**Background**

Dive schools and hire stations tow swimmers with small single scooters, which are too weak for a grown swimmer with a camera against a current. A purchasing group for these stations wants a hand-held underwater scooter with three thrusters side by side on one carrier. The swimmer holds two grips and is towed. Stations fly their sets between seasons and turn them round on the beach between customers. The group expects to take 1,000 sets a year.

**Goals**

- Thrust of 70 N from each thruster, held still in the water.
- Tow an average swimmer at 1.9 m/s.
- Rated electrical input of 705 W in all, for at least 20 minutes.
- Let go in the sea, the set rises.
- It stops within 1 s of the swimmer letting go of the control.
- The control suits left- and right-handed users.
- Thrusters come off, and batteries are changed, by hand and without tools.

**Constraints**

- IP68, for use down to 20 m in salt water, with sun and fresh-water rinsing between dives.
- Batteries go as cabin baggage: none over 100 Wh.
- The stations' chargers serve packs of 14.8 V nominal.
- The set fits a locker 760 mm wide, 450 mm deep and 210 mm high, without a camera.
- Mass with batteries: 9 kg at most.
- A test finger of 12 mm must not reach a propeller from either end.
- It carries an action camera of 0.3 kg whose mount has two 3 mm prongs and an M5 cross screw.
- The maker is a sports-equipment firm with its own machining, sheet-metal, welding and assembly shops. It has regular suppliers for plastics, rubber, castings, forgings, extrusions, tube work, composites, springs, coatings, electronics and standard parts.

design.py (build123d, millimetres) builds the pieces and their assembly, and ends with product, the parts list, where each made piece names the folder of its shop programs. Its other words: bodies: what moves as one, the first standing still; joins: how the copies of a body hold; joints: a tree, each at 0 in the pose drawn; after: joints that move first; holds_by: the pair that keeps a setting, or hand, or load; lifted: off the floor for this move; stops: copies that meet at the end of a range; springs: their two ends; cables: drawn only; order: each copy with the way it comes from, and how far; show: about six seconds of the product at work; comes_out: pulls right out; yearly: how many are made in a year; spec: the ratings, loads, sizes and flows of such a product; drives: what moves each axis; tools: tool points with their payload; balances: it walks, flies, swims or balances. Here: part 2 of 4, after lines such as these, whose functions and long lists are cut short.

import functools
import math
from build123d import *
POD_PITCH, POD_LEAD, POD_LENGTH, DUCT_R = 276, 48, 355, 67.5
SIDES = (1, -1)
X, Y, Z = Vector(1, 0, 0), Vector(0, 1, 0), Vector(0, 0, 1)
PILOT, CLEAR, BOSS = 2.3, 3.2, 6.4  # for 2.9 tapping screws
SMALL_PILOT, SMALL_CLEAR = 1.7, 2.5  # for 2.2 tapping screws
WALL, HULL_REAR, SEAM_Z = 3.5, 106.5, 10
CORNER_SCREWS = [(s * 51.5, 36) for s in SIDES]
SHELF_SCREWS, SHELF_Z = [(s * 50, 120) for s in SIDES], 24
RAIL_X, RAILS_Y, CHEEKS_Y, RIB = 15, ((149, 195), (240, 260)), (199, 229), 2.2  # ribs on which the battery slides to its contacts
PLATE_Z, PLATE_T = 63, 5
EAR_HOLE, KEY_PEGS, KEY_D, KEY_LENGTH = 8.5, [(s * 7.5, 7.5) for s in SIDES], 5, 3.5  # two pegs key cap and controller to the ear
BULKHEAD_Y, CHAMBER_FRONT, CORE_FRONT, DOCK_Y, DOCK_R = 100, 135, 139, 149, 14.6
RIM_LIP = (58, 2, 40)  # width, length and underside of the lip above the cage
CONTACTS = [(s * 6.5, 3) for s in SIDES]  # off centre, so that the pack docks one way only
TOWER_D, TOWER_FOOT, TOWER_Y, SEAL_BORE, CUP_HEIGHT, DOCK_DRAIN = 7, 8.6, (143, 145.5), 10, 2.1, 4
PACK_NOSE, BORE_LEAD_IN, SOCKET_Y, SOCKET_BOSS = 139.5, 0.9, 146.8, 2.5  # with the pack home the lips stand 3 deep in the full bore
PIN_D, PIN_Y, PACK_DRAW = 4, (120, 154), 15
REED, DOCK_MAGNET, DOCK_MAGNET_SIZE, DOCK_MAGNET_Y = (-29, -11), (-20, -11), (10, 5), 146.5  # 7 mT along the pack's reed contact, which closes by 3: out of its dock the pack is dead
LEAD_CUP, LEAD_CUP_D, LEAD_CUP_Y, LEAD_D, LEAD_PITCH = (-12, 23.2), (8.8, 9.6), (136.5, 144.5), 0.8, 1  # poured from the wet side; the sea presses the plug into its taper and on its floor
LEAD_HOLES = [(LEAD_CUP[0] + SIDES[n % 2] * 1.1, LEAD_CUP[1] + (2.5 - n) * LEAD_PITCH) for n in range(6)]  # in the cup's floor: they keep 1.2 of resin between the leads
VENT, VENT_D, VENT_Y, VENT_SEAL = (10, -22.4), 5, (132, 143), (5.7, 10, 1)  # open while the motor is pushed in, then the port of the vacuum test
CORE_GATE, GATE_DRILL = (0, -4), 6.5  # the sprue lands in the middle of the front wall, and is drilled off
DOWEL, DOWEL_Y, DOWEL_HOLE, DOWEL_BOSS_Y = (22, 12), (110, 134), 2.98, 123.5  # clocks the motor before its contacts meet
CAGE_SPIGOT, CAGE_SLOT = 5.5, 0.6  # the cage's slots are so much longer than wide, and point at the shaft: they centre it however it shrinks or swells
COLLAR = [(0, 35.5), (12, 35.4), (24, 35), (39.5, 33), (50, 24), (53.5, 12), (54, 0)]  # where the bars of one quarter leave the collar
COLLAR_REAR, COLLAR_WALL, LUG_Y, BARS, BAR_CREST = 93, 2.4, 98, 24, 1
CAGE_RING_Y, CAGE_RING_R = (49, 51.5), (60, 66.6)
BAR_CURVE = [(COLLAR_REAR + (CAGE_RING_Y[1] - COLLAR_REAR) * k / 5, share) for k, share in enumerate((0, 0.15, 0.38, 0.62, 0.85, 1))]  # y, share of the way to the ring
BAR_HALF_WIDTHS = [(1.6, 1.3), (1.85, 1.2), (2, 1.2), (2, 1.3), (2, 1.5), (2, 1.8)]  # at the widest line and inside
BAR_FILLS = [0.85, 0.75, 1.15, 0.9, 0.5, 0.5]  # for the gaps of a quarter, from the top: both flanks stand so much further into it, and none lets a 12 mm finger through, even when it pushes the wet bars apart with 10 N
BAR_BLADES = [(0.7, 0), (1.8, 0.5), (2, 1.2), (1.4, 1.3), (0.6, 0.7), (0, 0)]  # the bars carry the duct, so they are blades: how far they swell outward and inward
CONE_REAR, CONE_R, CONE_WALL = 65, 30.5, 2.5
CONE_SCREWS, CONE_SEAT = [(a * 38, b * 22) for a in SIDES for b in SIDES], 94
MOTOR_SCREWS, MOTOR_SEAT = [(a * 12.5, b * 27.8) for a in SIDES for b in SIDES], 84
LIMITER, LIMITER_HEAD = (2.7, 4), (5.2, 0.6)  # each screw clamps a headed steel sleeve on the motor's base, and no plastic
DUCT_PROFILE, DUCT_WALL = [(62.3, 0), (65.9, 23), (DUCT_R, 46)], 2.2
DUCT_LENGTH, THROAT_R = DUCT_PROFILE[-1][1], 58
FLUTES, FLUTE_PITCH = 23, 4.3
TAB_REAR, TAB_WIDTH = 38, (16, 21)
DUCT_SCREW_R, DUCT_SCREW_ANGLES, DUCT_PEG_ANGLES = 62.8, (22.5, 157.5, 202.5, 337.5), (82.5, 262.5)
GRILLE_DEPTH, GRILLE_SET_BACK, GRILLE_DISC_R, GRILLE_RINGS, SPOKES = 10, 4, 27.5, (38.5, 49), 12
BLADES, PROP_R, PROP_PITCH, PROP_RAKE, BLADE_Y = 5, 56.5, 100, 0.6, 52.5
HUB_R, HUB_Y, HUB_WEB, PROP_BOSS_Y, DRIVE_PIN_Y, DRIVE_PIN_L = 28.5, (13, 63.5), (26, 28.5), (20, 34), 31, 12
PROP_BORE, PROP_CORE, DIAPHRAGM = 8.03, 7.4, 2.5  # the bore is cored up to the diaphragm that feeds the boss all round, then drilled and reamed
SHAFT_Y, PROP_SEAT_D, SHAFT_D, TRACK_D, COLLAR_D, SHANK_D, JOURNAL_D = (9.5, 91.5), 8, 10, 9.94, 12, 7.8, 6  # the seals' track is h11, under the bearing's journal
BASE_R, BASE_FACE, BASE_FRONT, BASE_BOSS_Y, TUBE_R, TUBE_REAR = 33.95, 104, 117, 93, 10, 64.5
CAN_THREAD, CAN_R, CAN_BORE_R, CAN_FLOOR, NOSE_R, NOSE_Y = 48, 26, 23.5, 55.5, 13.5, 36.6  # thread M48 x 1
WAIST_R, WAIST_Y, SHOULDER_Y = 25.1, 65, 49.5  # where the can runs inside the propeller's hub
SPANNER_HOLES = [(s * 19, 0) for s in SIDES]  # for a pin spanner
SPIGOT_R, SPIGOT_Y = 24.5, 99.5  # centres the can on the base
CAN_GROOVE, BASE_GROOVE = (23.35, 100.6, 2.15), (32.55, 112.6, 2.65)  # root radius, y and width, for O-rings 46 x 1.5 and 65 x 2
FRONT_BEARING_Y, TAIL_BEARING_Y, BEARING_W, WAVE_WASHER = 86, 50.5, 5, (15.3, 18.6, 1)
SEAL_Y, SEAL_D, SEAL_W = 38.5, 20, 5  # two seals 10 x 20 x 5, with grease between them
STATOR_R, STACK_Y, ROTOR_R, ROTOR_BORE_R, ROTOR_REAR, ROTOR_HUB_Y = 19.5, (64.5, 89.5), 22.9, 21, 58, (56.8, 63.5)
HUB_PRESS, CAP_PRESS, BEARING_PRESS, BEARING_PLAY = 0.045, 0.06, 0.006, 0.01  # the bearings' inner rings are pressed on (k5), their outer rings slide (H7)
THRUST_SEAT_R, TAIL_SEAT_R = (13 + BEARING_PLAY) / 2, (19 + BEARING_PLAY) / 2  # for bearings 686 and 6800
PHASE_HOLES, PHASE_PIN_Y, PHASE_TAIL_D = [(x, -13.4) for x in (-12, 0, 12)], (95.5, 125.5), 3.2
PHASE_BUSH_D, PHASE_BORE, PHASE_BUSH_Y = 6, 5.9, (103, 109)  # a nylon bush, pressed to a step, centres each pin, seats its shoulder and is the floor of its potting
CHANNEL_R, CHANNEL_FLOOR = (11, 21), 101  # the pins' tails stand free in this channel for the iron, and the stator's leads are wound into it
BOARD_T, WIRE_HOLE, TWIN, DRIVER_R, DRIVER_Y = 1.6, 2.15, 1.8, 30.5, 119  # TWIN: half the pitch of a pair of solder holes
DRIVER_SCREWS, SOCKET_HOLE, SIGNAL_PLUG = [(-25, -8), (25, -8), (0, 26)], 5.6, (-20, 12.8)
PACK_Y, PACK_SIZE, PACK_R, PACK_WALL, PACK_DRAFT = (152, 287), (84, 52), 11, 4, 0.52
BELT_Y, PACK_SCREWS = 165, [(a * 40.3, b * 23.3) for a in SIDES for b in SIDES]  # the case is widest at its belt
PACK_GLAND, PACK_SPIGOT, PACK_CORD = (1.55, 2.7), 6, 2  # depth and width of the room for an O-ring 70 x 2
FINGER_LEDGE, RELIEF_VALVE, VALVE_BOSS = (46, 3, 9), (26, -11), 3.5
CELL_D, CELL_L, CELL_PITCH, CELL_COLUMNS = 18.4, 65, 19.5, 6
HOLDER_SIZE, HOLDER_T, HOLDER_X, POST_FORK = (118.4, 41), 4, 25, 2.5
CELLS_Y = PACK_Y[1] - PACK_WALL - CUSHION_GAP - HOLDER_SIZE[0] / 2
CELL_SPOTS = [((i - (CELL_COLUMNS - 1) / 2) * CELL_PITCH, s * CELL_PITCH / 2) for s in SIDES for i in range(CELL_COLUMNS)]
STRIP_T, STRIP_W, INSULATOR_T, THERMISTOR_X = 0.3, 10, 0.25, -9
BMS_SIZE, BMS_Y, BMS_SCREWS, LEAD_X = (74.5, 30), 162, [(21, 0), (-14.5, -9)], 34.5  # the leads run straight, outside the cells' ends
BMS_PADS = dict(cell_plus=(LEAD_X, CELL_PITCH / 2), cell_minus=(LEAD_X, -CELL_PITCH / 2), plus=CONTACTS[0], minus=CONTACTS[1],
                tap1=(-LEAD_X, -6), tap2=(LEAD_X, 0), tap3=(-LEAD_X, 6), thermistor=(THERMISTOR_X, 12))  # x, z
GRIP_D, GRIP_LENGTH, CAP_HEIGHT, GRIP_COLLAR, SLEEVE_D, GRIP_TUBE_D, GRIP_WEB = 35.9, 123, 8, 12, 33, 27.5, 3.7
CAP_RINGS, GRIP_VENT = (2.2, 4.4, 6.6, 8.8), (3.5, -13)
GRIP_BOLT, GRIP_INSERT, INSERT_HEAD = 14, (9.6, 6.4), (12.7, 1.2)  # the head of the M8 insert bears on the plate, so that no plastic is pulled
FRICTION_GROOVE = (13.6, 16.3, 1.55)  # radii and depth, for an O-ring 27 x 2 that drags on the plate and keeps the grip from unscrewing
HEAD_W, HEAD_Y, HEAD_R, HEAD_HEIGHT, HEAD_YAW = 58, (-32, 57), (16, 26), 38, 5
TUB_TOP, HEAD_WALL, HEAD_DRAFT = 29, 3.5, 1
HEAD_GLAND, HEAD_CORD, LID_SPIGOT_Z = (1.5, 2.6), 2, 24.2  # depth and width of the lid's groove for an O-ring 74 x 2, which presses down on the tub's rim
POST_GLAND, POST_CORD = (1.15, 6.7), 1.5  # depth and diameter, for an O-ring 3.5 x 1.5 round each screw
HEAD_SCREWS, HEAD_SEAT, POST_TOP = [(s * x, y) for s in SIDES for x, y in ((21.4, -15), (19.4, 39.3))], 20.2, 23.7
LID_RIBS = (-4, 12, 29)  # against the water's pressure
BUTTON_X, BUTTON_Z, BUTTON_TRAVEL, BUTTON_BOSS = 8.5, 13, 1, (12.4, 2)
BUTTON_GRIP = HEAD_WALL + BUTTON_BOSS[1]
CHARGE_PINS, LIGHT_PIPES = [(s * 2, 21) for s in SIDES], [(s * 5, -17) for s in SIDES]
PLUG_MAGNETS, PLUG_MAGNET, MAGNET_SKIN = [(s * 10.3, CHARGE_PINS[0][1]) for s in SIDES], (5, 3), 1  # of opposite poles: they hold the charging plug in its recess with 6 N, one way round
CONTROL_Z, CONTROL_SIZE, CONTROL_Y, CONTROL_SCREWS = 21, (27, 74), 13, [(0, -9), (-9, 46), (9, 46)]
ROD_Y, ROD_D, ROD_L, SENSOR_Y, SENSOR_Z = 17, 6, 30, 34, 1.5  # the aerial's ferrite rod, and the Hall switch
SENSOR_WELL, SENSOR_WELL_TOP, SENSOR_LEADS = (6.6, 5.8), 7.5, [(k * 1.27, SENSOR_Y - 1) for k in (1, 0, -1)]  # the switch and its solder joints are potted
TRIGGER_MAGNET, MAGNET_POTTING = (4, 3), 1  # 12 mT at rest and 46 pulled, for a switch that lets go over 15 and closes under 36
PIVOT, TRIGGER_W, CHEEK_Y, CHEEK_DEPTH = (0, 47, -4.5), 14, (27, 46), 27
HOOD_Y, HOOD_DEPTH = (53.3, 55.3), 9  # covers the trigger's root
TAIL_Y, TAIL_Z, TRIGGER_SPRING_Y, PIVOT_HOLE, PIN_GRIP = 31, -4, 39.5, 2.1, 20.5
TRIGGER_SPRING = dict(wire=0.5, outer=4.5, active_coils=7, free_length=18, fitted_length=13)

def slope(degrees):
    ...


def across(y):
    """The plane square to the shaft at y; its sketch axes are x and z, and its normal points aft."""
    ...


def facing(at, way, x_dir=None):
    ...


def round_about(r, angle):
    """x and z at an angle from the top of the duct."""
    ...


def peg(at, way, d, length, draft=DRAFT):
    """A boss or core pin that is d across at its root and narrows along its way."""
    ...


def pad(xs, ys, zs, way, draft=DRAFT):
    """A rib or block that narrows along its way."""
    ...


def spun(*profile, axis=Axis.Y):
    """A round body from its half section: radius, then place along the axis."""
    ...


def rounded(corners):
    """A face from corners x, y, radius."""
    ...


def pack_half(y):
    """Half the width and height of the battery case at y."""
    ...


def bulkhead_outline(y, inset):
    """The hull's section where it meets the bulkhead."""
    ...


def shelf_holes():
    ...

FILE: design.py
def chamber_holes(grow=0.0):
    """What is cored from the chamber's side of its front wall, for the pins, the magnet and the vent."""
    holes = [(spot, PIN_D + 0.24, CHAMBER_FRONT, TOWER_Y[1]) for spot in CONTACTS]
    holes += [(DOCK_MAGNET, DOCK_MAGNET_SIZE[0] + 0.25, CHAMBER_FRONT, DOCK_MAGNET_Y + grow / 2), (VENT, VENT_D - 1.1, *VENT_Y)]
    return [peg((x, rear, z), Y, d + grow, front - rear, 0.52) for (x, z), d, rear, front in holes]


def lead_cup(grow=0.0):
    """The room for the potting of the leads, about the y axis."""
    (floor, mouth), (narrow, wide) = LEAD_CUP_Y, LEAD_CUP_D
    return spun((0, floor), (narrow / 2 + grow, floor), (wide / 2 + grow, mouth), (0, mouth))


def make_core(moulded=False):
    face, seat = BULKHEAD_Y + WALL, BASE_R + 0.07
    with BuildPart() as core:
        loft([bulkhead_outline(BULKHEAD_Y, 0.4), bulkhead_outline(HULL_REAR, 0)], ruled=True)
        loft([bulkhead_outline(face, 2.9), bulkhead_outline(HULL_REAR, 2.7)], ruled=True, mode=Mode.SUBTRACT)
        for s in SIDES:  # cheeks, each with a drain slot
            for y, x, z, foot in ((BULKHEAD_Y, 63.9, 18, 55.6), (COLLAR_REAR, 63, 9, 56)):
                with BuildSketch(across(y)), Locations((0, SEAM_Z - 2)):
                    Polygon((s * foot, -z), (s * (x - z / 5), -z), (s * x, 0), (s * (x - z / 6), z), (s * foot, z), align=None)
            loft(ruled=True)
            add(pad((s * 57.6, s * 59.6), (COLLAR_REAR - 1, face + 1), (SEAM_Z - 14, SEAM_Z + 10), Y), mode=Mode.SUBTRACT)
        add(spun((0, face), (seat + 3.3, face), (seat + 3, BASE_FRONT + 2), (seat + 1.2, BASE_FRONT + 5), (seat + 0.9, CORE_FRONT - 2), (seat - 1, CORE_FRONT),
                 (DOCK_R + 3, CORE_FRONT), (DOCK_R + 2.8, DOCK_Y), (DOCK_R + 0.7, DOCK_Y), (DOCK_R + 0.07, DOCK_Y - 1.5), (DOCK_R, CORE_FRONT), (0, CORE_FRONT)))
        add(spun((0, BULKHEAD_Y), (seat + 0.7, BULKHEAD_Y), (seat + 0.15, BULKHEAD_Y + 1.5), (seat, BASE_FRONT), (seat - 1.8, BASE_FRONT), (seat - 2.1, CHAMBER_FRONT), (0, CHAMBER_FRONT)), mode=Mode.SUBTRACT)
        add([peg((x, face, z), Y, BOSS + 0.2, 8) for x, z in CONE_SCREWS])
        add([peg((x, face, z), Y, 7.4, HULL_REAR - face) for x, z in CORNER_SCREWS])
        for x, y in SHELF_SCREWS:
            with BuildSketch(across(face)), Locations((x, SHELF_Z - WALL / 2)):
                Rectangle(13, WALL + 0.2)
            extrude(amount=face - y - 5, taper=0.52)
        with BuildPart():
            loft([bulkhead_outline(BULKHEAD_Y - RIM_LIP[1], 0.6), bulkhead_outline(BULKHEAD_Y + 0.1, 0.45)], ruled=True)
            add(pad((-RIM_LIP[0] / 2, RIM_LIP[0] / 2), (BULKHEAD_Y - 3, BULKHEAD_Y + 1), (RIM_LIP[2], 50), -Y, 2), mode=Mode.INTERSECT)
        add([peg((x, BULKHEAD_Y, z), -Y, CAGE_SPIGOT, 1.7, 3) for x, z in CONE_SCREWS])
        for x, z in CONTACTS:
            add([peg((x, CORE_FRONT, z), Y, TOWER_FOOT, TOWER_Y[0] - CORE_FRONT), peg((x, TOWER_Y[0], z), Y, TOWER_D + 0.02, TOWER_Y[1] - TOWER_Y[0], 0)])
        add(peg((DOCK_MAGNET[0], CORE_FRONT, DOCK_MAGNET[1]), Y, DOCK_MAGNET_SIZE[0] + 4.2, DOCK_MAGNET_Y + 2 - CORE_FRONT))
        add(pad((-DOCK_DRAIN / 2, DOCK_DRAIN / 2), (CORE_FRONT, DOCK_Y), (-DOCK_R - 4, 1 - DOCK_R), -Y, 2), mode=Mode.SUBTRACT)
        add([peg((VENT[0], CORE_FRONT, VENT[1]), Y, 11, VENT_Y[1] - CORE_FRONT), peg((VENT[0], CHAMBER_FRONT, VENT[1]), -Y, 10, CHAMBER_FRONT - VENT_Y[0])])
        add(peg((LEAD_CUP[0], CORE_FRONT, LEAD_CUP[1]), Y, LEAD_CUP_D[1] + 3.6, LEAD_CUP_Y[1] - CORE_FRONT))
        add([Pos(LEAD_CUP[0], 0, LEAD_CUP[1]) * lead_cup(), *[peg((x, CHAMBER_FRONT, z), Y, LEAD_D + 0.2, LEAD_CUP_Y[0] - CHAMBER_FRONT, 0) for x, z in LEAD_HOLES]], mode=Mode.SUBTRACT)
        add(peg((DOWEL[0], CHAMBER_FRONT, DOWEL[1]), -Y, 7.6, CHAMBER_FRONT - DOWEL_BOSS_Y))
        add([peg((DOWEL[0], DOWEL_BOSS_Y, DOWEL[1]), Y, 3.35, DOWEL_Y[1] + 0.7 - DOWEL_BOSS_Y, 0.52), peg((DOWEL[0], DOWEL_BOSS_Y, DOWEL[1]), Y, 5.2, 1.6, 32)], mode=Mode.SUBTRACT)
        add([peg((x, BULKHEAD_Y - 1.7, z), Y, PILOT + 0.1, 10.5) for x, z in CONE_SCREWS], mode=Mode.SUBTRACT)
        add([peg((x, HULL_REAR, z), -Y, CLEAR + 0.15, 7) for x, z in CORNER_SCREWS], mode=Mode.SUBTRACT)
        add(chamber_holes(), mode=Mode.SUBTRACT)
        add(shelf_holes(), mode=Mode.SUBTRACT)
        if not moulded:
            add(peg((VENT[0], VENT_Y[0], VENT[1]), Y, VENT_D, VENT_Y[1] - VENT_Y[0], 0), mode=Mode.SUBTRACT)
            add(Pos(CORE_GATE[0], CORE_FRONT, CORE_GATE[1]) * spun((0, 0), (GATE_DRILL / 2, 0), (0, -GATE_DRILL / 2 / slope(59))), mode=Mode.SUBTRACT)
    return core.part


# ---------------------------------------------------------------- Cage, tail cone, duct, grille
def collar_points():
    quarter = [Vector(x, 0, z) for x, z in COLLAR]
    half = quarter + [Vector(p.X, 0, -p.Z) for p in quarter[-2::-1]]
    return half + [Vector(-p.X, 0, p.Z) for p in half[-2:0:-1]]


def blended(y, inset, r, share):
    """Points round the shaft at y: the collar's, drawn in by inset, carried a share of the way to a circle."""
    points, out = collar_points(), []
    for k, p in enumerate(points):
        along = (points[(k + 1) % BARS] - p).normalized() + (p - points[k - 1]).normalized()
        x, z = round_about(r, k * 360 / BARS)
        out.append((p + Vector(along.Z, 0, -along.X).normalized() * inset) * (1 - share) + Vector(x, 0, z) * share + Y * y)
    return out


def hoop(points):
    """A smooth closed line through the points, in four quarters."""
    n, ways, edges = BARS // 4, (X, -Z, -X, Z, X), []
    for q in range(4):
        quarter = (points * 2)[q * n:(q + 1) * n + 1]
        tangents = [ways[q] * (quarter[1] - quarter[0]).length, ways[q + 1] * (quarter[-1] - quarter[-2]).length]
        edges.append(Edge.make_spline(quarter, tangents, parameters=list(range(n + 1)), scale=False))
    return Wire(edges)


def collar(inset, rear, front, lean):
    return Solid.make_loft([hoop(blended(rear, inset, 0, 0)), hoop(blended(front, inset + lean, 0, 0))], ruled=True)


def bar_levels():
    """The bars from the collar to the ring: at each level their outer face, widest line and inner face."""
    lines = (-1.1, CAGE_RING_R[1] - 0.4), (-0.2, CAGE_RING_R[0] + 0.15), (COLLAR_WALL - 0.15, CAGE_RING_R[0] - 0.45)
    return [[blended(y, inset - swell, r + swell, share) for (inset, r), swell in zip(lines, (out, 0, -inward))] for (y, share), (out, inward) in zip(BAR_CURVE, BAR_BLADES)]


def make_intake_cage():
    levels, (rear, front), (inner, outer) = bar_levels(), CAGE_RING_Y, CAGE_RING_R
    bars, fills = [], (BAR_FILLS + BAR_FILLS[::-1]) * 2
    for k in range(BARS):
        root, before, after = levels[0][0][k], fills[k - 1], fills[k]
        side = (levels[-1][0][k] - root).cross(Y).normalized()

        def beside(line, offset):
            """The point of a hoop that lies so far beside the bar's own plane."""
            along = line[(k + 1) % BARS] - line[k - 1]
            return line[k] + along * ((offset - (line[k] - root).dot(side)) / along.dot(side))

        sections = [[beside(*p) for p in ((o, BAR_CREST), (m, w + before), (i, v), (i, -v), (m, -w - after), (o, -BAR_CREST))] for (o, m, i), (w, v) in zip(levels, BAR_HALF_WIDTHS)]
        bars.append(Solid.make_loft([Wire.make_polygon(s) for s in sections]))
        (o, m, i), deep = levels[0], blended(COLLAR_REAR, COLLAR_WALL - 0.8, 0, 0)
        w = BAR_HALF_WIDTHS[0][0]
        foot = [beside(*p) for p in ((o, BAR_CREST), (m, w + before), (deep, w), (deep, -w), (m, -w - after), (o, -BAR_CREST))]
        bars.append(Solid.make_loft([Wire.make_polygon(foot), Wire.make_polygon([p + (beside(deep, 0) - p) * 0.15 + Y * 6.5 for p in foot])], ruled=True))
    with BuildPart() as cage:
        add(collar(0, COLLAR_REAR, BULKHEAD_Y, 0.15))
        add(collar(COLLAR_WALL, COLLAR_REAR, LUG_Y, 0.1), mode=Mode.SUBTRACT)
        with BuildPart(mode=Mode.SUBTRACT):  # the floor is open but for four lugs
            with BuildSketch(across(LUG_Y)):
                Rectangle(64, 90)
                Rectangle(120, 32)
            extrude(amount=LUG_Y - BULKHEAD_Y)
            add(collar(COLLAR_WALL + 0.1, LUG_Y, BULKHEAD_Y, 0.04), mode=Mode.INTERSECT)
        add(spun((inner + 0.1, rear), (outer, rear), (outer - 0.1, front), (inner, front)))
        add(bars)
        with BuildSketch(across(LUG_Y)):
            for x, z in CONE_SCREWS:
                with Locations((x, z)):
                    SlotCenterToCenter(CAGE_SLOT, CAGE_SPIGOT + 0.2, rotation=math.degrees(math.atan2(z, x)))
        extrude(amount=LUG_Y - BULKHEAD_Y, mode=Mode.SUBTRACT)
        add([peg((x, rear, z), Y, SMALL_CLEAR, 3, 0) for x, z in DUCT_SCREWS], mode=Mode.SUBTRACT)
        add([peg((x, rear, z), Y, 3, 3, 0) for x, z in DUCT_PEGS], mode=Mode.SUBTRACT)
    return cage.part


DUCT_SCREWS, DUCT_PEGS = ([round_about(DUCT_SCREW_R, a) for a in angles] for angles in (DUCT_SCREW_ANGLES, DUCT_PEG_ANGLES))


@functools.cache
def cone_body(wall=0.0):
    inset, past = COLLAR_WALL + 0.3 + wall, 0.5 * bool(wall)
    rows = [(LUG_Y + past, 0), (91, 0.08), (83, 0.32), (74, 0.69), (CONE_REAR - past, 1)]
    return Solid.make_loft([hoop(blended(y, inset + wall * 0.35 * (0 < share < 1), CONE_R - wall * (1 + 0.25 * (share < 1)), share)) for y, share in rows])


def cone_scallops(grow=0.0):
    """The pockets and holes of the tail cone's eight screws."""
    tools = [peg((x, CONE_SEAT, z), -Y, 6 + grow, 25, -1) + peg((x, CONE_SEAT, z), Y, CLEAR + 0.15 + grow, LUG_Y - CONE_SEAT, 1) for x, z in CONE_SCREWS]
    seat, width = MOTOR_SEAT + LIMITER_HEAD[1], LIMITER_HEAD[0] + 0.2
    for x, z in MOTOR_SCREWS:
        with BuildPart() as scallop:
            with BuildSketch(Plane((x, seat, z), x_dir=(x, 0, z), z_dir=-Y)), Locations((4, 0)):
                SlotOverall(8 + width + grow, width + grow)
            extrude(amount=seat - CONE_REAR + 1, taper=-0.6)
            add(peg((x, seat, z), Y, LIMITER[1] + 0.4 + grow, BASE_FACE - seat, 0.52))
        tools.append(scallop.part)
    return tools


def make_tail_cone():
    with BuildPart() as bosses:
        add([peg((x, CONE_REAR + 2, z), Y, 10.2, LUG_Y - CONE_REAR - 2) for x, z in CONE_SCREWS])
        add([peg((x, CONE_REAR, z), Y, 8.5, LUG_Y - CONE_REAR, 0.52) for x, z in MOTOR_SCREWS])
        add(cone_body(CONE_WALL / 2), mode=Mode.INTERSECT)
    with BuildPart() as cone:
        add(cone_body())
        add(cone_body(CONE_WALL), mode=Mode.SUBTRACT)
        add(bosses.part)
        add([peg((x, LUG_Y, z), Y, 6.7, BASE_FACE - LUG_Y) for x, z in MOTOR_SCREWS])
        add(cone_scallops(), mode=Mode.SUBTRACT)
    return cone.part


def duct_body(wall=0.0):
    with BuildPart() as body:
        with BuildSketch():
            with BuildLine():
                curve = ThreePointArc(*[(r - wall, y) for r, y in DUCT_PROFILE])
                Polyline(curve @ 1, (0, DUCT_LENGTH), (0, 0), curve @ 0)
            make_face()
        revolve(axis=Axis.Y)
    return body.part


def duct_r(y, wall=0.0):
    arc = Edge.make_three_point_arc(*DUCT_PROFILE)
    return arc.arc_center.X + math.sqrt(arc.radius ** 2 - (y - arc.arc_center.Y) ** 2) - wall


def duct_tabs(play):
    with BuildPart() as tabs:
        with BuildSketch(Plane.YZ):
            add(rounded([(TAB_REAR - play, s * (TAB_WIDTH[0] / 2 + play), 2) for s in SIDES] + [(DUCT_LENGTH, s * (TAB_WIDTH[1] / 2 + play), 0) for s in SIDES[::-1]]))
        extrude(amount=70, both=True)
    return tabs.part


def duct_ribs():
    """Four ribs that take the duct's screws and key the grille."""
    return [pad((-2.45, 2.45), (0, DUCT_LENGTH), (THROAT_R + 1.95, 70), Y, 0.52).rotate(Axis.Y, a) for a in DUCT_SCREW_ANGLES]

def make_duct():
    ends = [(9, duct_r(9) - 0.05), (42, duct_r(42) - 0.25)]
    flute = Solid.make_loft([Wire.make_polygon([(-0.6, y, r), (0.6, y, r), (2, y, r + 1), (-2, y, r + 1)]) for y, r in ends], ruled=True)
    with BuildPart() as ribs:
        add(duct_ribs())
        add(duct_body(DUCT_WALL / 2), mode=Mode.INTERSECT)
    with BuildPart() as duct:
        add(duct_body())
        add(duct_body(DUCT_WALL), mode=Mode.SUBTRACT)
        add(ribs.part)
        add(duct_tabs(0.1), mode=Mode.SUBTRACT)
        add([flute.rotate(Axis.Y, half + (k - FLUTES // 2) * FLUTE_PITCH) for half in (0, 180) for k in range(FLUTES)], mode=Mode.SUBTRACT)
        add([peg((x, DUCT_LENGTH, z), -Y, SMALL_PILOT + 0.1, 9) for x, z in DUCT_SCREWS], mode=Mode.SUBTRACT)
    return duct.part


def make_duct_ring():
    front = CAGE_RING_Y[0]
    with BuildPart() as tabs:
        add(spun((65.3, TAB_REAR), (duct_r(TAB_REAR), TAB_REAR), (DUCT_R, DUCT_LENGTH), (65.2, DUCT_LENGTH)))
        add(duct_tabs(0), mode=Mode.INTERSECT)
    with BuildPart() as ring:
        with BuildSketch():
            with BuildLine():
                Polyline((THROAT_R + 0.2, DUCT_LENGTH), (THROAT_R - 0.15, GRILLE_DEPTH), (THROAT_R + 1.4, GRILLE_DEPTH), (THROAT_R + 2, DUCT_LENGTH),
                         (DUCT_R, DUCT_LENGTH), (DUCT_R - 0.1, front), (THROAT_R + 1.9, front))
                RadiusArc((THROAT_R + 1.9, front), (THROAT_R + 0.2, DUCT_LENGTH), -3.6)  # bell mouth
            make_face()
        revolve(axis=Axis.Y)
        add(tabs.part)
        add([peg((x, front, z), Y, 2.85, 2.2, 4) for x, z in DUCT_PEGS])  # centre the duct on the cage
        add([peg((x, DUCT_LENGTH, z), Y, SMALL_CLEAR, 3, 0) for x, z in DUCT_SCREWS], mode=Mode.SUBTRACT)
    return ring.part


def grille_keyways():
    return [pad((-2.6, 2.6), (0, GRILLE_DEPTH), (THROAT_R + 1.8, 70), -Y).rotate(Axis.Y, a) for a in DUCT_SCREW_ANGLES]


def make_outlet_grille():
    front, back = GRILLE_DEPTH, GRILLE_SET_BACK
    with BuildPart() as spoke:
        with BuildSketch(Plane.YZ):
            Polygon((front, GRILLE_DISC_R - 1), (back, GRILLE_DISC_R - 1), (back - 0.6, GRILLE_RINGS[0]), (back - 1.8, GRILLE_RINGS[1]), (0.3, THROAT_R + 1.2), (front, THROAT_R + 1.2), align=None)
        extrude(amount=2, both=True)
        add(pad((-1.1, 1.1), (0, front), (0, 70), -Y, 1.5), mode=Mode.INTERSECT)
    with BuildPart() as grille:
        add(spun((THROAT_R + 0.3, 0), (duct_r(0, DUCT_WALL) - 0.02, 0), (duct_r(front, DUCT_WALL) - 0.02, front), (THROAT_R - 0.15, front)))
        add(spun((0, back), (GRILLE_DISC_R - 0.6, back), (GRILLE_DISC_R, back + 0.6), (GRILLE_DISC_R + 0.15, front), (GRILLE_DISC_R - 2, front), (GRILLE_DISC_R - 2.1, back + 2.4), (0, back + 2.4)))
        for r, y in zip(GRILLE_RINGS, (back, back - 1)):
            add(spun((r - 0.8, y), (r + 0.8, y), (r + 1, front), (r - 1, front)))
        add([spoke.part.rotate(Axis.Y, k * 360 / SPOKES) for k in range(SPOKES)])
        add(grille_keyways(), mode=Mode.SUBTRACT)
    return grille.part


# ---------------------------------------------------------------- Propeller and motor
def blade_y(x, z):
    """The middle surface of the upright blade: a raked left-hand screw."""
    return BLADE_Y - PROP_RAKE * (math.hypot(x, z) - HUB_R) - PROP_PITCH * math.atan2(x, z) / math.tau


def blade_sheet(upper, lower, reach):
    """What lies between two surfaces, so many degrees to either side of the upright blade."""
    sections = []
    for z in range(18, 67, 8):
        xs = [z * slope(reach * k / 3) for k in range(-3, 4)]
        a, b = ([Vector(x, side(x, z), z) for x in xs] for side in (upper, lower))
        sections.append(Wire([Edge.make_spline(a, parameters=list(range(7))), Edge.make_line(a[-1], b[-1]), Edge.make_spline(b[::-1], parameters=list(range(7))), Edge.make_line(b[0], a[0])]))
    return Solid.make_loft(sections)


def make_propeller(moulded=False):
    def half(x, z):
        return 0.5 + (1.6 - 0.028 * (math.hypot(x, z) - HUB_R)) * math.cos(3.4 * math.atan2(x, z))

    (rear, front), (web_rear, web_front), (boss_rear, boss_front), bore = HUB_Y, HUB_WEB, PROP_BOSS_Y, PROP_CORE / 2
    with BuildPart() as blade:
        with BuildSketch(across(70)):
            with BuildLine():
                Spline(*[round_about(*p) for p in ((HUB_R - 1, -22), (38, -23), (48, -20), (54, -13), (PROP_R, -4))])
                ThreePointArc(*[round_about(PROP_R, a) for a in (-4, 4, 12)])
                Spline(*[round_about(*p) for p in ((PROP_R, 12), (54, 19), (46, 23), (36, 23), (HUB_R - 1, 22))])
                ThreePointArc(*[round_about(HUB_R - 1, a) for a in (22, 0, -22)])
            make_face()
        extrude(amount=60, dir=-Y)
        add(blade_sheet(lambda x, z: blade_y(x, z) + half(x, z), lambda x, z: blade_y(x, z) - half(x, z), 27), mode=Mode.INTERSECT)
    with BuildPart() as prop:
        add(spun((HUB_R - 3.8, rear), (HUB_R - 2, rear), (HUB_R - 0.13, 42), (HUB_R, BLADE_Y), (HUB_R - 0.15, front), (HUB_R - 2.1, front), (HUB_R - 2.6, web_front), (7.85, web_front),
                 (7.7, boss_front), (bore + 0.9, boss_front), (bore + 0.1, boss_front - 0.9), (bore, boss_rear + DIAPHRAGM), (0, boss_rear + DIAPHRAGM), (0, boss_rear), (7.7, boss_rear),
                 (7.85, web_rear), (HUB_R - 4.15, web_rear)))
        add([blade.part.rotate(Axis.Y, k * 360 / BLADES) for k in range(BLADES)])
        add([pad((-0.9, 0.9), (boss_rear + 1, web_rear), (6, HUB_R - 3), -Y).rotate(Axis.Y, k * 360 / BLADES) for k in range(BLADES)])
        add(pad((-DRIVE_PIN_L / 2 - 0.2, DRIVE_PIN_L / 2 + 0.2), (DRIVE_PIN_Y - 1.5, boss_front), (-1.63, 1.63), -Y), mode=Mode.SUBTRACT)  # its closed ends keep the pin
        if not moulded:
            add(peg((0, boss_rear, 0), Y, PROP_BORE, boss_front - boss_rear, 0), mode=Mode.SUBTRACT)
    return prop.part


# Half sections of the turned pieces, from the aft end forward but for CAN_SEAT and CAN_MOUTH: radius, y
BASE_OUTSIDE = [(TUBE_R - 0.4, TUBE_REAR), (TUBE_R - 0.02, TUBE_REAR + 0.4), (TUBE_R - 0.02, STACK_Y[1]), (CHANNEL_R[0], STACK_Y[1]), (CHANNEL_R[0], BASE_BOSS_Y),
                (CAN_THREAD / 2 - 0.7, BASE_BOSS_Y), (CAN_THREAD / 2, BASE_BOSS_Y + 0.7), (CAN_THREAD / 2, SPIGOT_Y - 0.2), (SPIGOT_R - 0.02, SPIGOT_Y + 0.3),
                (SPIGOT_R - 0.02, BASE_FACE), (BASE_R - 0.4, BASE_FACE), (BASE_R, BASE_FACE + 0.4), (BASE_R, BASE_FRONT - 0.6), (BASE_R - 0.6, BASE_FRONT)]
BASE_INSIDE = [(7.6, TUBE_REAR), (6.8, TUBE_REAR + 1), (6.8, FRONT_BEARING_Y - 1.5), (THRUST_SEAT_R, FRONT_BEARING_Y - 0.5), (THRUST_SEAT_R, FRONT_BEARING_Y + BEARING_W),
               (5.75, FRONT_BEARING_Y + BEARING_W), (5.75, BASE_BOSS_Y + 1)]  # blind, so that nothing passes from the motor to the driver
BASE_RELIEF = (CAN_THREAD / 2 - 0.75, SPIGOT_Y - 1.5, 1.5)  # root radius, y, width
CAN_OUTSIDE = [(NOSE_R - 0.4, NOSE_Y), (NOSE_R, NOSE_Y + 0.4), (NOSE_R, SHOULDER_Y), (WAIST_R - 2, SHOULDER_Y), (WAIST_R, SHOULDER_Y + 2),
               (WAIST_R, WAIST_Y), (CAN_R, WAIST_Y + 2), (CAN_R, BASE_FACE)]
CAN_NOSE = [(SEAL_D / 2 + 0.3, NOSE_Y), (SEAL_D / 2, NOSE_Y + 0.7), (SEAL_D / 2, SEAL_Y + 2 * SEAL_W), (7, SEAL_Y + 2 * SEAL_W)]
CAN_SEAT = [(TAIL_SEAT_R + 0.6, CAN_FLOOR), (TAIL_SEAT_R, CAN_FLOOR - 0.8), (TAIL_SEAT_R, TAIL_BEARING_Y - WAVE_WASHER[2]), (7, TAIL_BEARING_Y - WAVE_WASHER[2])]
CAN_MOUTH = [(SPIGOT_R + 0.4, BASE_FACE), (SPIGOT_R, BASE_FACE - 1.1), (SPIGOT_R, SPIGOT_Y - 0.4), (CAN_THREAD / 2, SPIGOT_Y - 0.9)]
CAN_RELIEF = (CAN_THREAD / 2 + 0.3, BASE_BOSS_Y - 2.5, 2)
CAP_R, CAP_BORE = NOSE_R + 2, 10.6  # a puller takes the cap behind its rim
CAP_OUTSIDE = [(CAP_R - 0.4, NOSE_Y - 1.4), (CAP_R, NOSE_Y - 1), (CAP_R, NOSE_Y), ((SEAL_D + CAP_PRESS) / 2, NOSE_Y), ((SEAL_D + CAP_PRESS) / 2, SEAL_Y - 0.3), (SEAL_D / 2 - 0.3, SEAL_Y)]
HUB_BORE_R = 9.97 / 2  # a stock reamer
HUB_SEAT_D = 2 * HUB_BORE_R + HUB_PRESS  # ground to m6, so that the hub still grips when the motor is hot
HUB_OUTSIDE = [(ROTOR_R, ROTOR_HUB_Y[0]), (ROTOR_R, ROTOR_REAR), (ROTOR_BORE_R - 0.02, ROTOR_REAR), (ROTOR_BORE_R - 0.02, ROTOR_REAR + 2.7), (ROTOR_BORE_R - 0.3, ROTOR_REAR + 3),
               (8.5, ROTOR_REAR + 3), (8.5, ROTOR_HUB_Y[1] - 0.4), (8.1, ROTOR_HUB_Y[1])]
HUB_LEAD_IN = [(HUB_BORE_R + 0.5, ROTOR_HUB_Y[0]), (HUB_BORE_R, ROTOR_HUB_Y[0] + 0.7)]
# The nut's washer seats on the first step; the seals pass clear over the pin's hole; the tail bearing and the hub stop on the collar.
SHAFT_TAIL = [(2.4, SHAFT_Y[0]), (3, SHAFT_Y[0] + 0.6), (3, PROP_BOSS_Y[0]), (PROP_SEAT_D / 2 - 0.3, PROP_BOSS_Y[0]), (PROP_SEAT_D / 2, PROP_BOSS_Y[0] + 0.3),
              (PROP_SEAT_D / 2, PROP_BOSS_Y[1] + 0.5), (TRACK_D / 2, PROP_BOSS_Y[1] + 3.5), (TRACK_D / 2, TAIL_BEARING_Y - 0.6), ((SHAFT_D + BEARING_PRESS) / 2, TAIL_BEARING_Y - 0.3),
              ((SHAFT_D + BEARING_PRESS) / 2, CAN_FLOOR), (COLLAR_D / 2, CAN_FLOOR)]
SHAFT_FRONT = [(COLLAR_D / 2, ROTOR_HUB_Y[0]), (HUB_SEAT_D / 2, ROTOR_HUB_Y[0]), (HUB_SEAT_D / 2, ROTOR_HUB_Y[1]), (SHANK_D / 2, ROTOR_HUB_Y[1] + 3), (SHANK_D / 2, FRONT_BEARING_Y),
               ((JOURNAL_D + BEARING_PRESS) / 2, FRONT_BEARING_Y), ((JOURNAL_D + BEARING_PRESS) / 2, SHAFT_Y[1] - 0.5), (JOURNAL_D / 2 - 0.3, SHAFT_Y[1])]
SHAFT_RELIEF = (2.3, PROP_BOSS_Y[0] - 2, 2)
MOTOR_TAP_DEPTH, DRIVER_TAP_DEPTH, SPANNER_DEPTH, PHASE_TAIL_HOLE, BUSH_LEAD_IN = 6, 6, 3, 4.6, 0.3


def groove(r, y, width, to):
    return spun((r, y), (to, y), (to, y + width), (r, y + width))


def make_motor_base():
    r, step, tail = PHASE_BORE / 2, PHASE_BUSH_Y[0], PHASE_TAIL_HOLE / 2
    with BuildPart() as base:
        with BuildSketch():
            Polygon(*BASE_OUTSIDE, (0, BASE_FRONT), (0, BASE_INSIDE[-1][1]), *BASE_INSIDE[::-1], align=None)
        revolve(axis=Axis.Y)
        add([groove(*BASE_RELIEF, CAN_R), groove(*CAN_GROOVE, CAN_R), groove(*BASE_GROOVE, 40), groove(CHANNEL_R[0], BASE_BOSS_Y, CHANNEL_FLOOR - BASE_BOSS_Y, CHANNEL_R[1])], mode=Mode.SUBTRACT)
        add([peg((x, BASE_FACE, z), Y, 2.5, MOTOR_TAP_DEPTH, 0) for x, z in MOTOR_SCREWS], mode=Mode.SUBTRACT)
        add([peg((x, BASE_FRONT, z), -Y, 3, DRIVER_TAP_DEPTH, 0) for x, z in DRIVER_SCREWS], mode=Mode.SUBTRACT)
        add(peg((DOWEL[0], BASE_FRONT, DOWEL[1]), -Y, DOWEL_HOLE, BASE_FRONT - DOWEL_Y[0], 0), mode=Mode.SUBTRACT)
        for x, z in PHASE_HOLES:
            add(Pos(x, 0, z) * spun((0, CHANNEL_FLOOR), (tail, CHANNEL_FLOOR), (tail, step - (r - tail) / slope(59)), (r, step), (r, BASE_FRONT - BUSH_LEAD_IN),
                                    (r + BUSH_LEAD_IN, BASE_FRONT), (0, BASE_FRONT)), mode=Mode.SUBTRACT)
    return base.part


def make_motor_can():
    mouth = BASE_BOSS_Y - 0.5
    with BuildPart() as can:
        with BuildSketch():
            Polygon(*CAN_OUTSIDE, *CAN_MOUTH, (CAN_THREAD / 2, mouth), (CAN_BORE_R, mouth), (CAN_BORE_R, CAN_FLOOR), *CAN_SEAT, *CAN_NOSE[::-1], align=None)
        revolve(axis=Axis.Y)
        add(groove(*CAN_RELIEF, CAN_BORE_R - 1), mode=Mode.SUBTRACT)
        add([peg((x, SHOULDER_Y, z), Y, 4, SPANNER_DEPTH, 0) for x, z in SPANNER_HOLES], mode=Mode.SUBTRACT)
    return can.part


def make_seal_cap():
    with BuildPart() as cap:
        with BuildSketch():
            Polygon(*CAP_OUTSIDE, (CAP_BORE / 2, SEAL_Y), (CAP_BORE / 2, CAP_OUTSIDE[0][1]), align=None)
        revolve(axis=Axis.Y)
    return cap.part


def make_rotor_hub():
    with BuildPart() as hub:
        with BuildSketch():
            Polygon(*HUB_OUTSIDE, (HUB_BORE_R, ROTOR_HUB_Y[1]), *HUB_LEAD_IN[::-1], align=None)
        revolve(axis=Axis.Y)
    return hub.part


def make_shaft():
    with BuildPart() as shaft:
        with BuildSketch():
            Polygon((0, SHAFT_Y[0]), *SHAFT_TAIL, *SHAFT_FRONT, (0, SHAFT_Y[1]), align=None)
        revolve(axis=Axis.Y)
        add([groove(*SHAFT_RELIEF, 3.2), peg((-5, DRIVE_PIN_Y, 0), X, 3, 10, 0)], mode=Mode.SUBTRACT)
    return shaft.part


def make_stator():
    with BuildPart() as stator:
        with BuildSketch(across(STACK_Y[1])):
            Circle(STATOR_R)
            Circle(STATOR_R - 1, mode=Mode.SUBTRACT)
            with PolarLocations(STATOR_R, 12, 15):
                Rectangle(4, 2, mode=Mode.SUBTRACT)
            with PolarLocations(15.5, 12):
                Rectangle(7, 3)
            Circle(TUBE_R + 2.4)
            Circle(TUBE_R, mode=Mode.SUBTRACT)
        extrude(amount=STACK_Y[1] - STACK_Y[0])
        with BuildSketch(Plane.XY.offset(12.8)), Locations((0, sum(STACK_Y) / 2)):
            RectangleRounded(6.4, STACK_Y[1] - STACK_Y[0] + 5, 3)
        coil = extrude(amount=5.2, mode=Mode.PRIVATE)
        add([coil.rotate(Axis.Y, k * 30) for k in range(12)])
    return stator.part


def make_magnet_ring():
    with BuildPart() as ring:
        with BuildSketch(across(STACK_Y[1])):
            Circle(ROTOR_BORE_R + 0.1)
            Circle(STATOR_R + 0.4, mode=Mode.SUBTRACT)
            with PolarLocations(ROTOR_BORE_R, 14):
                Rectangle(5, 1.6, mode=Mode.SUBTRACT)
        extrude(amount=STACK_Y[1] - STACK_Y[0])
        add(groove(ROTOR_BORE_R, ROTOR_REAR, STACK_Y[1] + 0.5 - ROTOR_REAR, ROTOR_R))
    return ring.part


# ---------------------------------------------------------------- Battery pack
def pack_body(*levels):
    """A body with the case's outline at its belt, through levels y, inset."""
    with BuildPart() as body:
        for y, inset in levels:
            with BuildSketch(across(y)):
                RectangleRounded(*[v - 2 * inset for v in PACK_SIZE], PACK_R - inset)
        loft(ruled=True)
    return body.part


def pack_inset(y):
    return PACK_SIZE[0] / 2 - pack_half(y)[0]


def pack_room(wall=PACK_WALL):
    floor = PACK_Y[1] - wall
    return pack_body((PACK_Y[0], wall), (floor, wall + (floor - PACK_Y[0]) * slope(PACK_DRAFT)))


def make_battery_case():
    (mouth, front), (depth, width), (span, thickness, height) = PACK_Y, PACK_GLAND, FINGER_LEDGE
    gland = PACK_WALL + 0.1 - depth
    with BuildPart() as case:
        add(pack_body(*[(y, pack_inset(y)) for y in (mouth, BELT_Y, front)]))
        fillet(case.edges().group_by(Axis.Y)[-1], 2.5)
        add([peg((x, BELT_Y, z), -Y, BOSS + 0.2, BELT_Y - mouth) for x, z in PACK_SCREWS])
        add(pad((-span / 2, span / 2), (BELT_Y - thickness, BELT_Y), (-PACK_SIZE[1] / 2 - height, -PACK_SIZE[1] / 2 + 2), -Y, 2))  # two fingers behind it draw the pack off; the cover's wedges stand before it
        add([pack_room(), pack_body((mouth, gland - 0.35), (mouth + 0.6, gland), (mouth + width, gland))], mode=Mode.SUBTRACT)
        add([peg((x, mouth, z), Y, PILOT + 0.1, 11) for x, z in PACK_SCREWS], mode=Mode.SUBTRACT)
    return case.part


def lid_hollows(grow=0.0):
    """What is cored out of the lid's nose, from the inside."""
    with BuildPart() as hollows:
        with BuildSketch(across(PACK_Y[0])):
            Circle(11.4 + grow)
            with Locations((0, CONTACTS[0][1] + 2)):
                Rectangle(30, 17.5 - 2 * grow, mode=Mode.SUBTRACT)
        extrude(amount=PACK_Y[0] - CORE_FRONT - 4 + grow, taper=1)
        add(peg((0, PACK_Y[0], 9), -Y, 4.6 + 2 * grow, PACK_Y[0] - CORE_FRONT - 4 + grow))
        with BuildSketch(across(PACK_Y[0])):  # shallower, behind the bores of the seals
            Circle(11.6 + grow)
            with Locations(*CONTACTS):
                Circle(5 - grow, mode=Mode.SUBTRACT)
        extrude(amount=PACK_Y[0] - SOCKET_Y - 2.5 + grow, taper=1)
    return hollows.part


def make_battery_lid(moulded=False):
    face, nose, spigot, seat = PACK_Y[0], PACK_NOSE, PACK_WALL + 0.1, CELLS_Y - HOLDER_SIZE[0] / 2
    with BuildPart() as lid:
        add(pack_body((face, pack_inset(face)), (DOCK_Y, pack_inset(face) + 0.06)))
        add([peg((x, face, z), -Y, BOSS, face - DOCK_Y) for x, z in PACK_SCREWS])
        add(peg((RELIEF_VALVE[0], face, RELIEF_VALVE[1]), Y, 13, VALVE_BOSS))
        with BuildPart():  # the spigot carries the O-ring, and props the case's walls against the water
            add(pack_body((face, spigot), (face + PACK_SPIGOT - 0.8, spigot + 0.06), (face + PACK_SPIGOT, spigot + 0.6)))
            add(pack_body((face, spigot + 2.2), (face + PACK_SPIGOT, spigot + 2.1)), mode=Mode.SUBTRACT)
        add(spun((0, nose), (DOCK_R - 0.8, nose), (DOCK_R - 0.2, nose + 0.8), (DOCK_R - 0.12, DOCK_Y), (0, DOCK_Y)))
        add(lid_hollows(), mode=Mode.SUBTRACT)
        for x, z in CONTACTS:
            add(peg((x, face, z), Y, 9.2, SOCKET_BOSS))
            add([peg((x, nose, z), Y, SEAL_BORE + 0.08, SOCKET_Y + 0.8 - nose, 0.52), peg((x, nose, z), Y, SEAL_BORE + 0.9, BORE_LEAD_IN + 0.1, 25),
                 peg((x, SOCKET_Y, z), Y, 5.7, face + SOCKET_BOSS - SOCKET_Y, 0.52)], mode=Mode.SUBTRACT)
        add([peg((x, DOCK_Y, z), Y, CLEAR, face - DOCK_Y, 0) for x, z in PACK_SCREWS], mode=Mode.SUBTRACT)
        add(peg((RELIEF_VALVE[0], DOCK_Y, RELIEF_VALVE[1]), Y, 6.5 if moulded else 8, 7, 0), mode=Mode.SUBTRACT)
        for x, z in BMS_SCREWS:
            add(peg((x, face, z), Y, 5.4, BMS_Y - BOARD_T - face))
            add(peg((x, BMS_Y - BOARD_T, z), -Y, SMALL_PILOT + 0.1, 6), mode=Mode.SUBTRACT)
        for a in SIDES:  # forked posts that take the outer holders, and keep the cells forward and clear of the case's sides
            for b in SIDES:
                add(pad((a * (HOLDER_X - 1), a * (HOLDER_X + HOLDER_T + 1)), (face, seat), (b * 18.2, b * 20.3), Y))
                for x in (HOLDER_X - RIB, HOLDER_X + HOLDER_T):
                    add(pad((a * x, a * (x + RIB)), (face, seat + POST_FORK), (b * 15.6, b * 20.3), Y))
    return lid.part


def make_cell_holder():
    with BuildPart() as holder:
        with BuildSketch():
            RectangleRounded(*HOLDER_SIZE, 2)
        extrude(amount=HOLDER_T, taper=1)
        add([peg((x, y, 0), Z, CELL_D + 0.36, HOLDER_T, 1) for x, y in CELL_SPOTS], mode=Mode.SUBTRACT)
        add([peg((x + CELL_PITCH / 2, 0, 0), Z, 5.5, HOLDER_T, -1) for x, y in CELL_SPOTS[:CELL_COLUMNS - 1]], mode=Mode.SUBTRACT)
    return holder.part


def make_nickel_strip(cells, rows=1):
    with BuildPart() as strip:
        with BuildSketch():
            Rectangle((cells - 1) * CELL_PITCH + STRIP_W, (rows - 1) * CELL_PITCH + STRIP_W)
            if rows > 1:
                with GridLocations(CELL_PITCH, 0, cells - 1, 1):
                    Rectangle(CELL_PITCH - STRIP_W, CELL_PITCH - STRIP_W, mode=Mode.SUBTRACT)
        extrude(amount=STRIP_T)
    return strip.part


def make_cell_insulator():
    """Covers the rims of three cells, round their positive buttons."""
    with BuildPart() as insulator:
        with BuildSketch():
            SlotCenterToCenter(2 * CELL_PITCH, CELL_D + 0.6)
            with GridLocations(CELL_PITCH, 0, 3, 1):
                Circle(5, mode=Mode.SUBTRACT)
        extrude(amount=INSULATOR_T)
    return insulator.part


# ---------------------------------------------------------------- Circuit boards. Those in a pod have their x along the pod's x or against it.
def make_driver_board():
    with BuildPart() as board:
        with BuildSketch():
            Circle(DRIVER_R)
            with Locations(*[(-x, z) for x, z in DRIVER_SCREWS]):
                Circle(CLEAR / 2, mode=Mode.SUBTRACT)
            with Locations((-DOWEL[0], DOWEL[1])):
                Circle(CLEAR / 2, mode=Mode.SUBTRACT)
            with Locations(*[(-x, z) for x, z in (*PHASE_HOLES, *CONTACTS)]):
                Circle(SOCKET_HOLE / 2, mode=Mode.SUBTRACT)
        extrude(amount=BOARD_T)
    return board.part


def make_protection_board():
    with BuildPart() as board:
        with BuildSketch():
            Rectangle(*BMS_SIZE)
            with Locations(*BMS_SCREWS):
                Circle(SMALL_CLEAR / 2, mode=Mode.SUBTRACT)
            with Locations(*[BMS_PADS[name] for name in ("cell_plus", "cell_minus", "plus", "minus")]):
                Circle(WIRE_HOLE / 2, mode=Mode.SUBTRACT)
        extrude(amount=BOARD_T)
    return board.part


def make_controller_board():
    with BuildPart() as board:
        with BuildSketch():
            with Locations((0, CONTROL_Y)):
                Rectangle(*CONTROL_SIZE)
            with Locations(*CONTROL_SCREWS):
                Circle(SMALL_CLEAR / 2, mode=Mode.SUBTRACT)
        extrude(amount=BOARD_T)
    return board.part


# ---------------------------------------------------------------- Grips and controller
GRIP_END = CAP_HEIGHT - GRIP_LENGTH
GRIP_TUBE = [(GRIP_TUBE_D / 2 - 0.9, GRIP_END + 3), (GRIP_TUBE_D / 2, -PLATE_T - GRIP_COLLAR)]


def make_grip_core(moulded=False):
    top, web, skirt, r = -PLATE_T, -PLATE_T - GRIP_WEB, -PLATE_T - GRIP_COLLAR, GRIP_D / 2
    inner, outer, depth = FRICTION_GROOVE
    with BuildPart() as core:
        with BuildSketch(Plane.XZ):
            Polygon((4.1, top), (inner, top), (inner, top - depth), (outer, top - depth), (outer, top), (r, top), (r - 0.3, skirt), (r - 2.1, skirt), (r - 2.3, web),
                    (GRIP_TUBE_D / 2 + 0.12, web), *GRIP_TUBE[::-1], (GRIP_TUBE[0][0] - 1.6, GRIP_TUBE[0][1]), (GRIP_TUBE_D / 2 - 3.5, web), (4.1, web), align=None)
        revolve(axis=Axis.Z)
        add([pad((5, 11.5), (-2.2, 2.2), (web - 6, web), -Z, 0.52).rotate(Axis.Z, k * 60) for k in range(6)])  # six ribs take the corners of the bolt's head
        with BuildSketch(Plane.XY.offset(web)):
            RegularPolygon(6.55, 6, major_radius=False)
        extrude(amount=-6, taper=-0.52, mode=Mode.SUBTRACT)
        if not moulded:
            add(peg((0, -r, GRIP_VENT[1]), Y, GRIP_VENT[0], 9, 0), mode=Mode.SUBTRACT)
    return core.part


def make_grip_sleeve():
    r = SLEEVE_D / 2
    with BuildPart() as sleeve:
        with BuildSketch(Plane.XZ):
            add(rounded([(1.5, GRIP_END, 0), (r - 0.3, GRIP_END, 2.5), (r + 0.3, GRIP_TUBE[1][1], 0), *[(x + 0.02, z, 0) for x, z in GRIP_TUBE[::-1]], (1.6, GRIP_TUBE[0][1], 0)]))
        revolve(axis=Axis.Z)  # the grip floods and drains by the hole in its end
    return sleeve.part


def key_pegs():
    return [peg((x, y, 0), -Z, KEY_D, KEY_LENGTH, 2) for x, y in KEY_PEGS]


def insert_bore():
    return peg((0, 0, 0), Z, GRIP_INSERT[0], GRIP_INSERT[1] + 0.2, 0.52) + peg((0, 0, 0), Z, INSERT_HEAD[0] + 0.1, INSERT_HEAD[1], 0)


def make_grip_cap():
    r, h, boss = GRIP_D / 2, CAP_HEIGHT, 8.5
    rings = [corner for x in CAP_RINGS[::-1] for corner in ((x + 0.4, h, 0), (x, h - 0.3, 0), (x - 0.4, h, 0))]
    with BuildPart() as cap:
        with BuildSketch(Plane.XZ):
            add(rounded([(0, 0, 0), (boss, 0, 0), (boss + 0.1, h - 3, 0), (r - 4, h - 3, 0), (r - 2.6, h - 4.5, 0), (r - 2.5, 0, 0), (r, 0, 0), (r - 0.2, h - 2.6, 1.5), (r - 2.8, h, 1.5),
                         (13.6, h, 0), (13.3, h - 0.6, 0), (12.5, h - 0.6, 0), (12.2, h, 0), *rings, (0, h, 0)]))
        revolve(axis=Axis.Z)
        add([*key_pegs(), *[peg((x, y, 0), Z, KEY_D, h - 2.9, -1) for x, y in KEY_PEGS]])
        add([pad((boss - 0.5, r - 2), (-0.85, 0.85), (0, h - 2.9), -Z).rotate(Axis.Z, k * 45) for k in range(8)])  # ribs that bear on the plate
        add(insert_bore(), mode=Mode.SUBTRACT)
    return cap.part


def head_corners(inset):
    w, (rear, front) = HEAD_W / 2 - inset, HEAD_Y
    return [(-w, rear + inset, HEAD_R[0] - inset), (w, rear + inset, HEAD_R[0] - inset), (w, front - inset, HEAD_R[1] - inset), (-w, front - inset, HEAD_R[1] - inset)]


def head_body(*levels):
    """A body with the controller's outline, through levels z, inset."""
    return Solid.make_loft([Pos(0, 0, z) * rounded(head_corners(inset)).outer_wire() for z, inset in levels], ruled=True)


def tub_body(wall=0.0):
    return head_body((wall, wall + (TUB_TOP - wall) * slope(HEAD_DRAFT)), (TUB_TOP, wall))


def lid_body():
    with BuildPart() as body:
        add(head_body((TUB_TOP, 0), (HEAD_HEIGHT - 4, 0.15), (HEAD_HEIGHT, 4.5)))
        fillet(body.edges().filter_by_position(Axis.Z, HEAD_HEIGHT - 4.01, HEAD_HEIGHT - 3.99) + body.edges().group_by(Axis.Z)[-1], 3)
    return body.part


def lid_room(wall=HEAD_WALL):
    return head_body((LID_SPIGOT_Z - 1, wall + 1.6), (HEAD_HEIGHT - wall, wall + 1.9))


def lid_groove(grow=0.0):
    """The O-ring's groove, round the root of the spigot."""
    (depth, width), spigot = HEAD_GLAND, HEAD_WALL + 0.1
    floor = TUB_TOP + depth + grow
    return head_body((TUB_TOP, spigot - width - grow), (floor, spigot - width - grow + 0.05)) - head_body((TUB_TOP, spigot + grow), (floor, spigot + grow - 0.05))


def button_place(s):
    """Where a button's bezel seats on its boss of the leaning rear wall."""
    return facing((s * BUTTON_X, HEAD_Y[0] + (TUB_TOP - BUTTON_Z) * slope(HEAD_DRAFT) - BUTTON_BOSS[1], BUTTON_Z), (0, -1, -slope(HEAD_DRAFT)), X)


def button_holes():
    return [peg((s * BUTTON_X, HEAD_Y[0] - BUTTON_BOSS[1] - 1, BUTTON_Z), Y, 8.4, BUTTON_GRIP + 2) for s in SIDES]


def pivot_hole(d):
    return peg((-12, *PIVOT[1:]), X, d, 24, 0)


def tub_wells():
    return [insert_bore(), *[peg((x, y, HEAD_SEAT), -Z, 5.9, HEAD_SEAT + 1, -0.52) + peg((x, y, HEAD_SEAT), Z, CLEAR, POST_TOP - HEAD_SEAT, 0) for x, y in HEAD_SCREWS]]


def sensor_well(wall=0.0):
    """The room for the potting over the Hall switch; with a wall, the dam round it."""
    w, length = (v / 2 + wall for v in SENSOR_WELL)
    return pad((-w, w), (SENSOR_Y - length, SENSOR_Y + length), (HEAD_WALL, SENSOR_WELL_TOP), Z if wall > 0 else -Z, 2)

def make_controller_tub():
    gap, (depth, d) = TRIGGER_W / 2 + 0.3, POST_GLAND
    with BuildPart() as tub:
        add(tub_body())
        fillet(tub.edges().group_by(Axis.Z)[0], 2)
        add(tub_body(HEAD_WALL), mode=Mode.SUBTRACT)
        add([button_place(s) * peg((0, 0, 0), -Z, BUTTON_BOSS[0], BUTTON_BOSS[1] + 1, -12) for s in SIDES])
        add([*key_pegs(), peg((0, 0, 1), Z, 16.6, GRIP_INSERT[1] + 2.2)])
        add([peg((x, y, 2), Z, 10.6, POST_TOP - 2, 0.52) for x, y in HEAD_SCREWS])
        add([peg((x, y, POST_TOP), -Z, d, depth, 0) for x, y in HEAD_SCREWS], mode=Mode.SUBTRACT)
        for x, y in CONTROL_SCREWS:
            add(peg((x, y, 1), Z, 4.9, CONTROL_Z - 1))
            add(peg((x, y, CONTROL_Z), -Z, SMALL_PILOT + 0.1, 6), mode=Mode.SUBTRACT)
        with BuildPart():  # cheeks that carry the trigger, and its hood
            with BuildSketch(Plane.YZ):
                add(rounded([(CHEEK_Y[0], 2.2, 0), (CHEEK_Y[0] + 0.5, -CHEEK_DEPTH, 2), (CHEEK_Y[1] - 0.5, -CHEEK_DEPTH, 3), (CHEEK_Y[1], -HOOD_DEPTH, 1),
                             (HOOD_Y[1] - 0.2, -HOOD_DEPTH, 1), (HOOD_Y[1], 2.2, 0)]))
            extrude(amount=12, both=True)
            add(pad((-gap - 2.9, gap + 2.9), (0, 70), (-CHEEK_DEPTH - 1, 2.2), -Z), mode=Mode.INTERSECT)
            add(pad((-gap - 0.3, gap + 0.3), (CHEEK_Y[0] + 2.4, HOOD_Y[0] + 0.3), (-CHEEK_DEPTH - 1, 0), Z), mode=Mode.SUBTRACT)
        add([peg((0, TRIGGER_SPRING_Y, 0), -Z, 3, 2, 5), sensor_well(1.7)])
        add([sensor_well(), pad((-2.3, 2.3), (SENSOR_Y - 1.8, SENSOR_Y + 1.8), (SENSOR_Z, HEAD_WALL), -Z, 3)], mode=Mode.SUBTRACT)
        add([*tub_wells(), *button_holes(), pivot_hole(PIVOT_HOLE)], mode=Mode.SUBTRACT)
    return tub.part


def lid_wells():
    with BuildPart() as recess:
        with BuildSketch(Plane.XY.offset(HEAD_HEIGHT)), Locations((0, CHARGE_PINS[0][1])):
            SlotOverall(13, 6)
        extrude(amount=-1, taper=10)
    return [recess.part, *[peg((x, y, HEAD_HEIGHT), -Z, 2.05, HEAD_WALL + 0.5, 0) for x, y in CHARGE_PINS], *[peg((x, y, HEAD_HEIGHT), -Z, 2.55, HEAD_WALL + 0.5, 0) for x, y in LIGHT_PIPES]]


def make_controller_lid():
    spigot, (d, length) = HEAD_WALL + 0.1, PLUG_MAGNET
    with BuildPart() as bosses:
        add([peg((x, y, HEAD_HEIGHT - 2), -Z, 7.6, HEAD_HEIGHT - 2 - POST_TOP, 0.52) for x, y in HEAD_SCREWS])
        add([pad((-HEAD_W / 2 + 4.5, HEAD_W / 2 - 4.5), (y - 0.95, y + 0.95), (TUB_TOP + 1.6, HEAD_HEIGHT - 2), -Z) for y in LID_RIBS])
        add([peg((x, y, HEAD_HEIGHT - 2), -Z, d + 3.2, length) for x, y in PLUG_MAGNETS])
    with BuildPart() as lid:
        add(lid_body())
        add(head_body((LID_SPIGOT_Z, spigot + 0.6), (LID_SPIGOT_Z + 0.8, spigot + 0.06), (TUB_TOP, spigot)))  # centres the lid, and props the tub's walls against the water
        add([lid_room(), lid_groove()], mode=Mode.SUBTRACT)
        add(bosses.part)
        add([peg((x, y, POST_TOP), Z, PILOT + 0.1, 10.5) for x, y in HEAD_SCREWS], mode=Mode.SUBTRACT)
        add([peg((x, y, HEAD_HEIGHT - MAGNET_SKIN), -Z, d + 0.06, length + 1, -0.52) for x, y in PLUG_MAGNETS], mode=Mode.SUBTRACT)
        add(lid_wells(), mode=Mode.SUBTRACT)
    return lid.part


def make_controller_gasket():
    return make_laid_ring(head_corners(HEAD_WALL + 0.05 - HEAD_CORD / 2), HEAD_CORD)


def make_trigger():
    w, cup = TRIGGER_W / 2, -TRIGGER_SPRING["fitted_length"]
    with BuildPart() as trigger:
        with BuildSketch(Plane.YZ):
            add(rounded([(44, -2.2, 0), (44.8, -25, 1.5), (51.6, -25, 3), (52.4, TAIL_Z, 0), (52.3, -2.2, 0)]))
        extrude(amount=w + 1, both=True)
        add(pad((-w, w), (30, 70), (-30, TAIL_Z), -Z) + pad((-w, w), (30, 70), (TAIL_Z, 0), Z, 0), mode=Mode.INTERSECT)
        add(pad((-w + 2.4, w - 2.4), (46.2, 50), (-22.5, -2.2), -Z, 1.5), mode=Mode.SUBTRACT)
        add([pad((s * (w - 2.2), s * w), (50, 52), (-2.2, 0), Z, 0) for s in SIDES])  # rest stops
        add(pad((-4.5, 4.5), (TAIL_Y, 45), (TAIL_Z - 5.2, TAIL_Z), -Z))
        add([peg((0, TRIGGER_SPRING_Y, TAIL_Z), -Z, 8.2, TAIL_Z - cup + 1.6), pad((-2.6, 2.6), (42, 45.5), (cup - 1.6, TAIL_Z), -Z)])
        add([peg((0, TRIGGER_SPRING_Y, TAIL_Z), -Z, 5.6, TAIL_Z - cup, 2), peg((0, SENSOR_Y, TAIL_Z), -Z, TRIGGER_MAGNET[0] + 0.13, TRIGGER_MAGNET[1] + MAGNET_POTTING, 0.52), pivot_hole(PIVOT_HOLE)], mode=Mode.SUBTRACT)
    return trigger.part
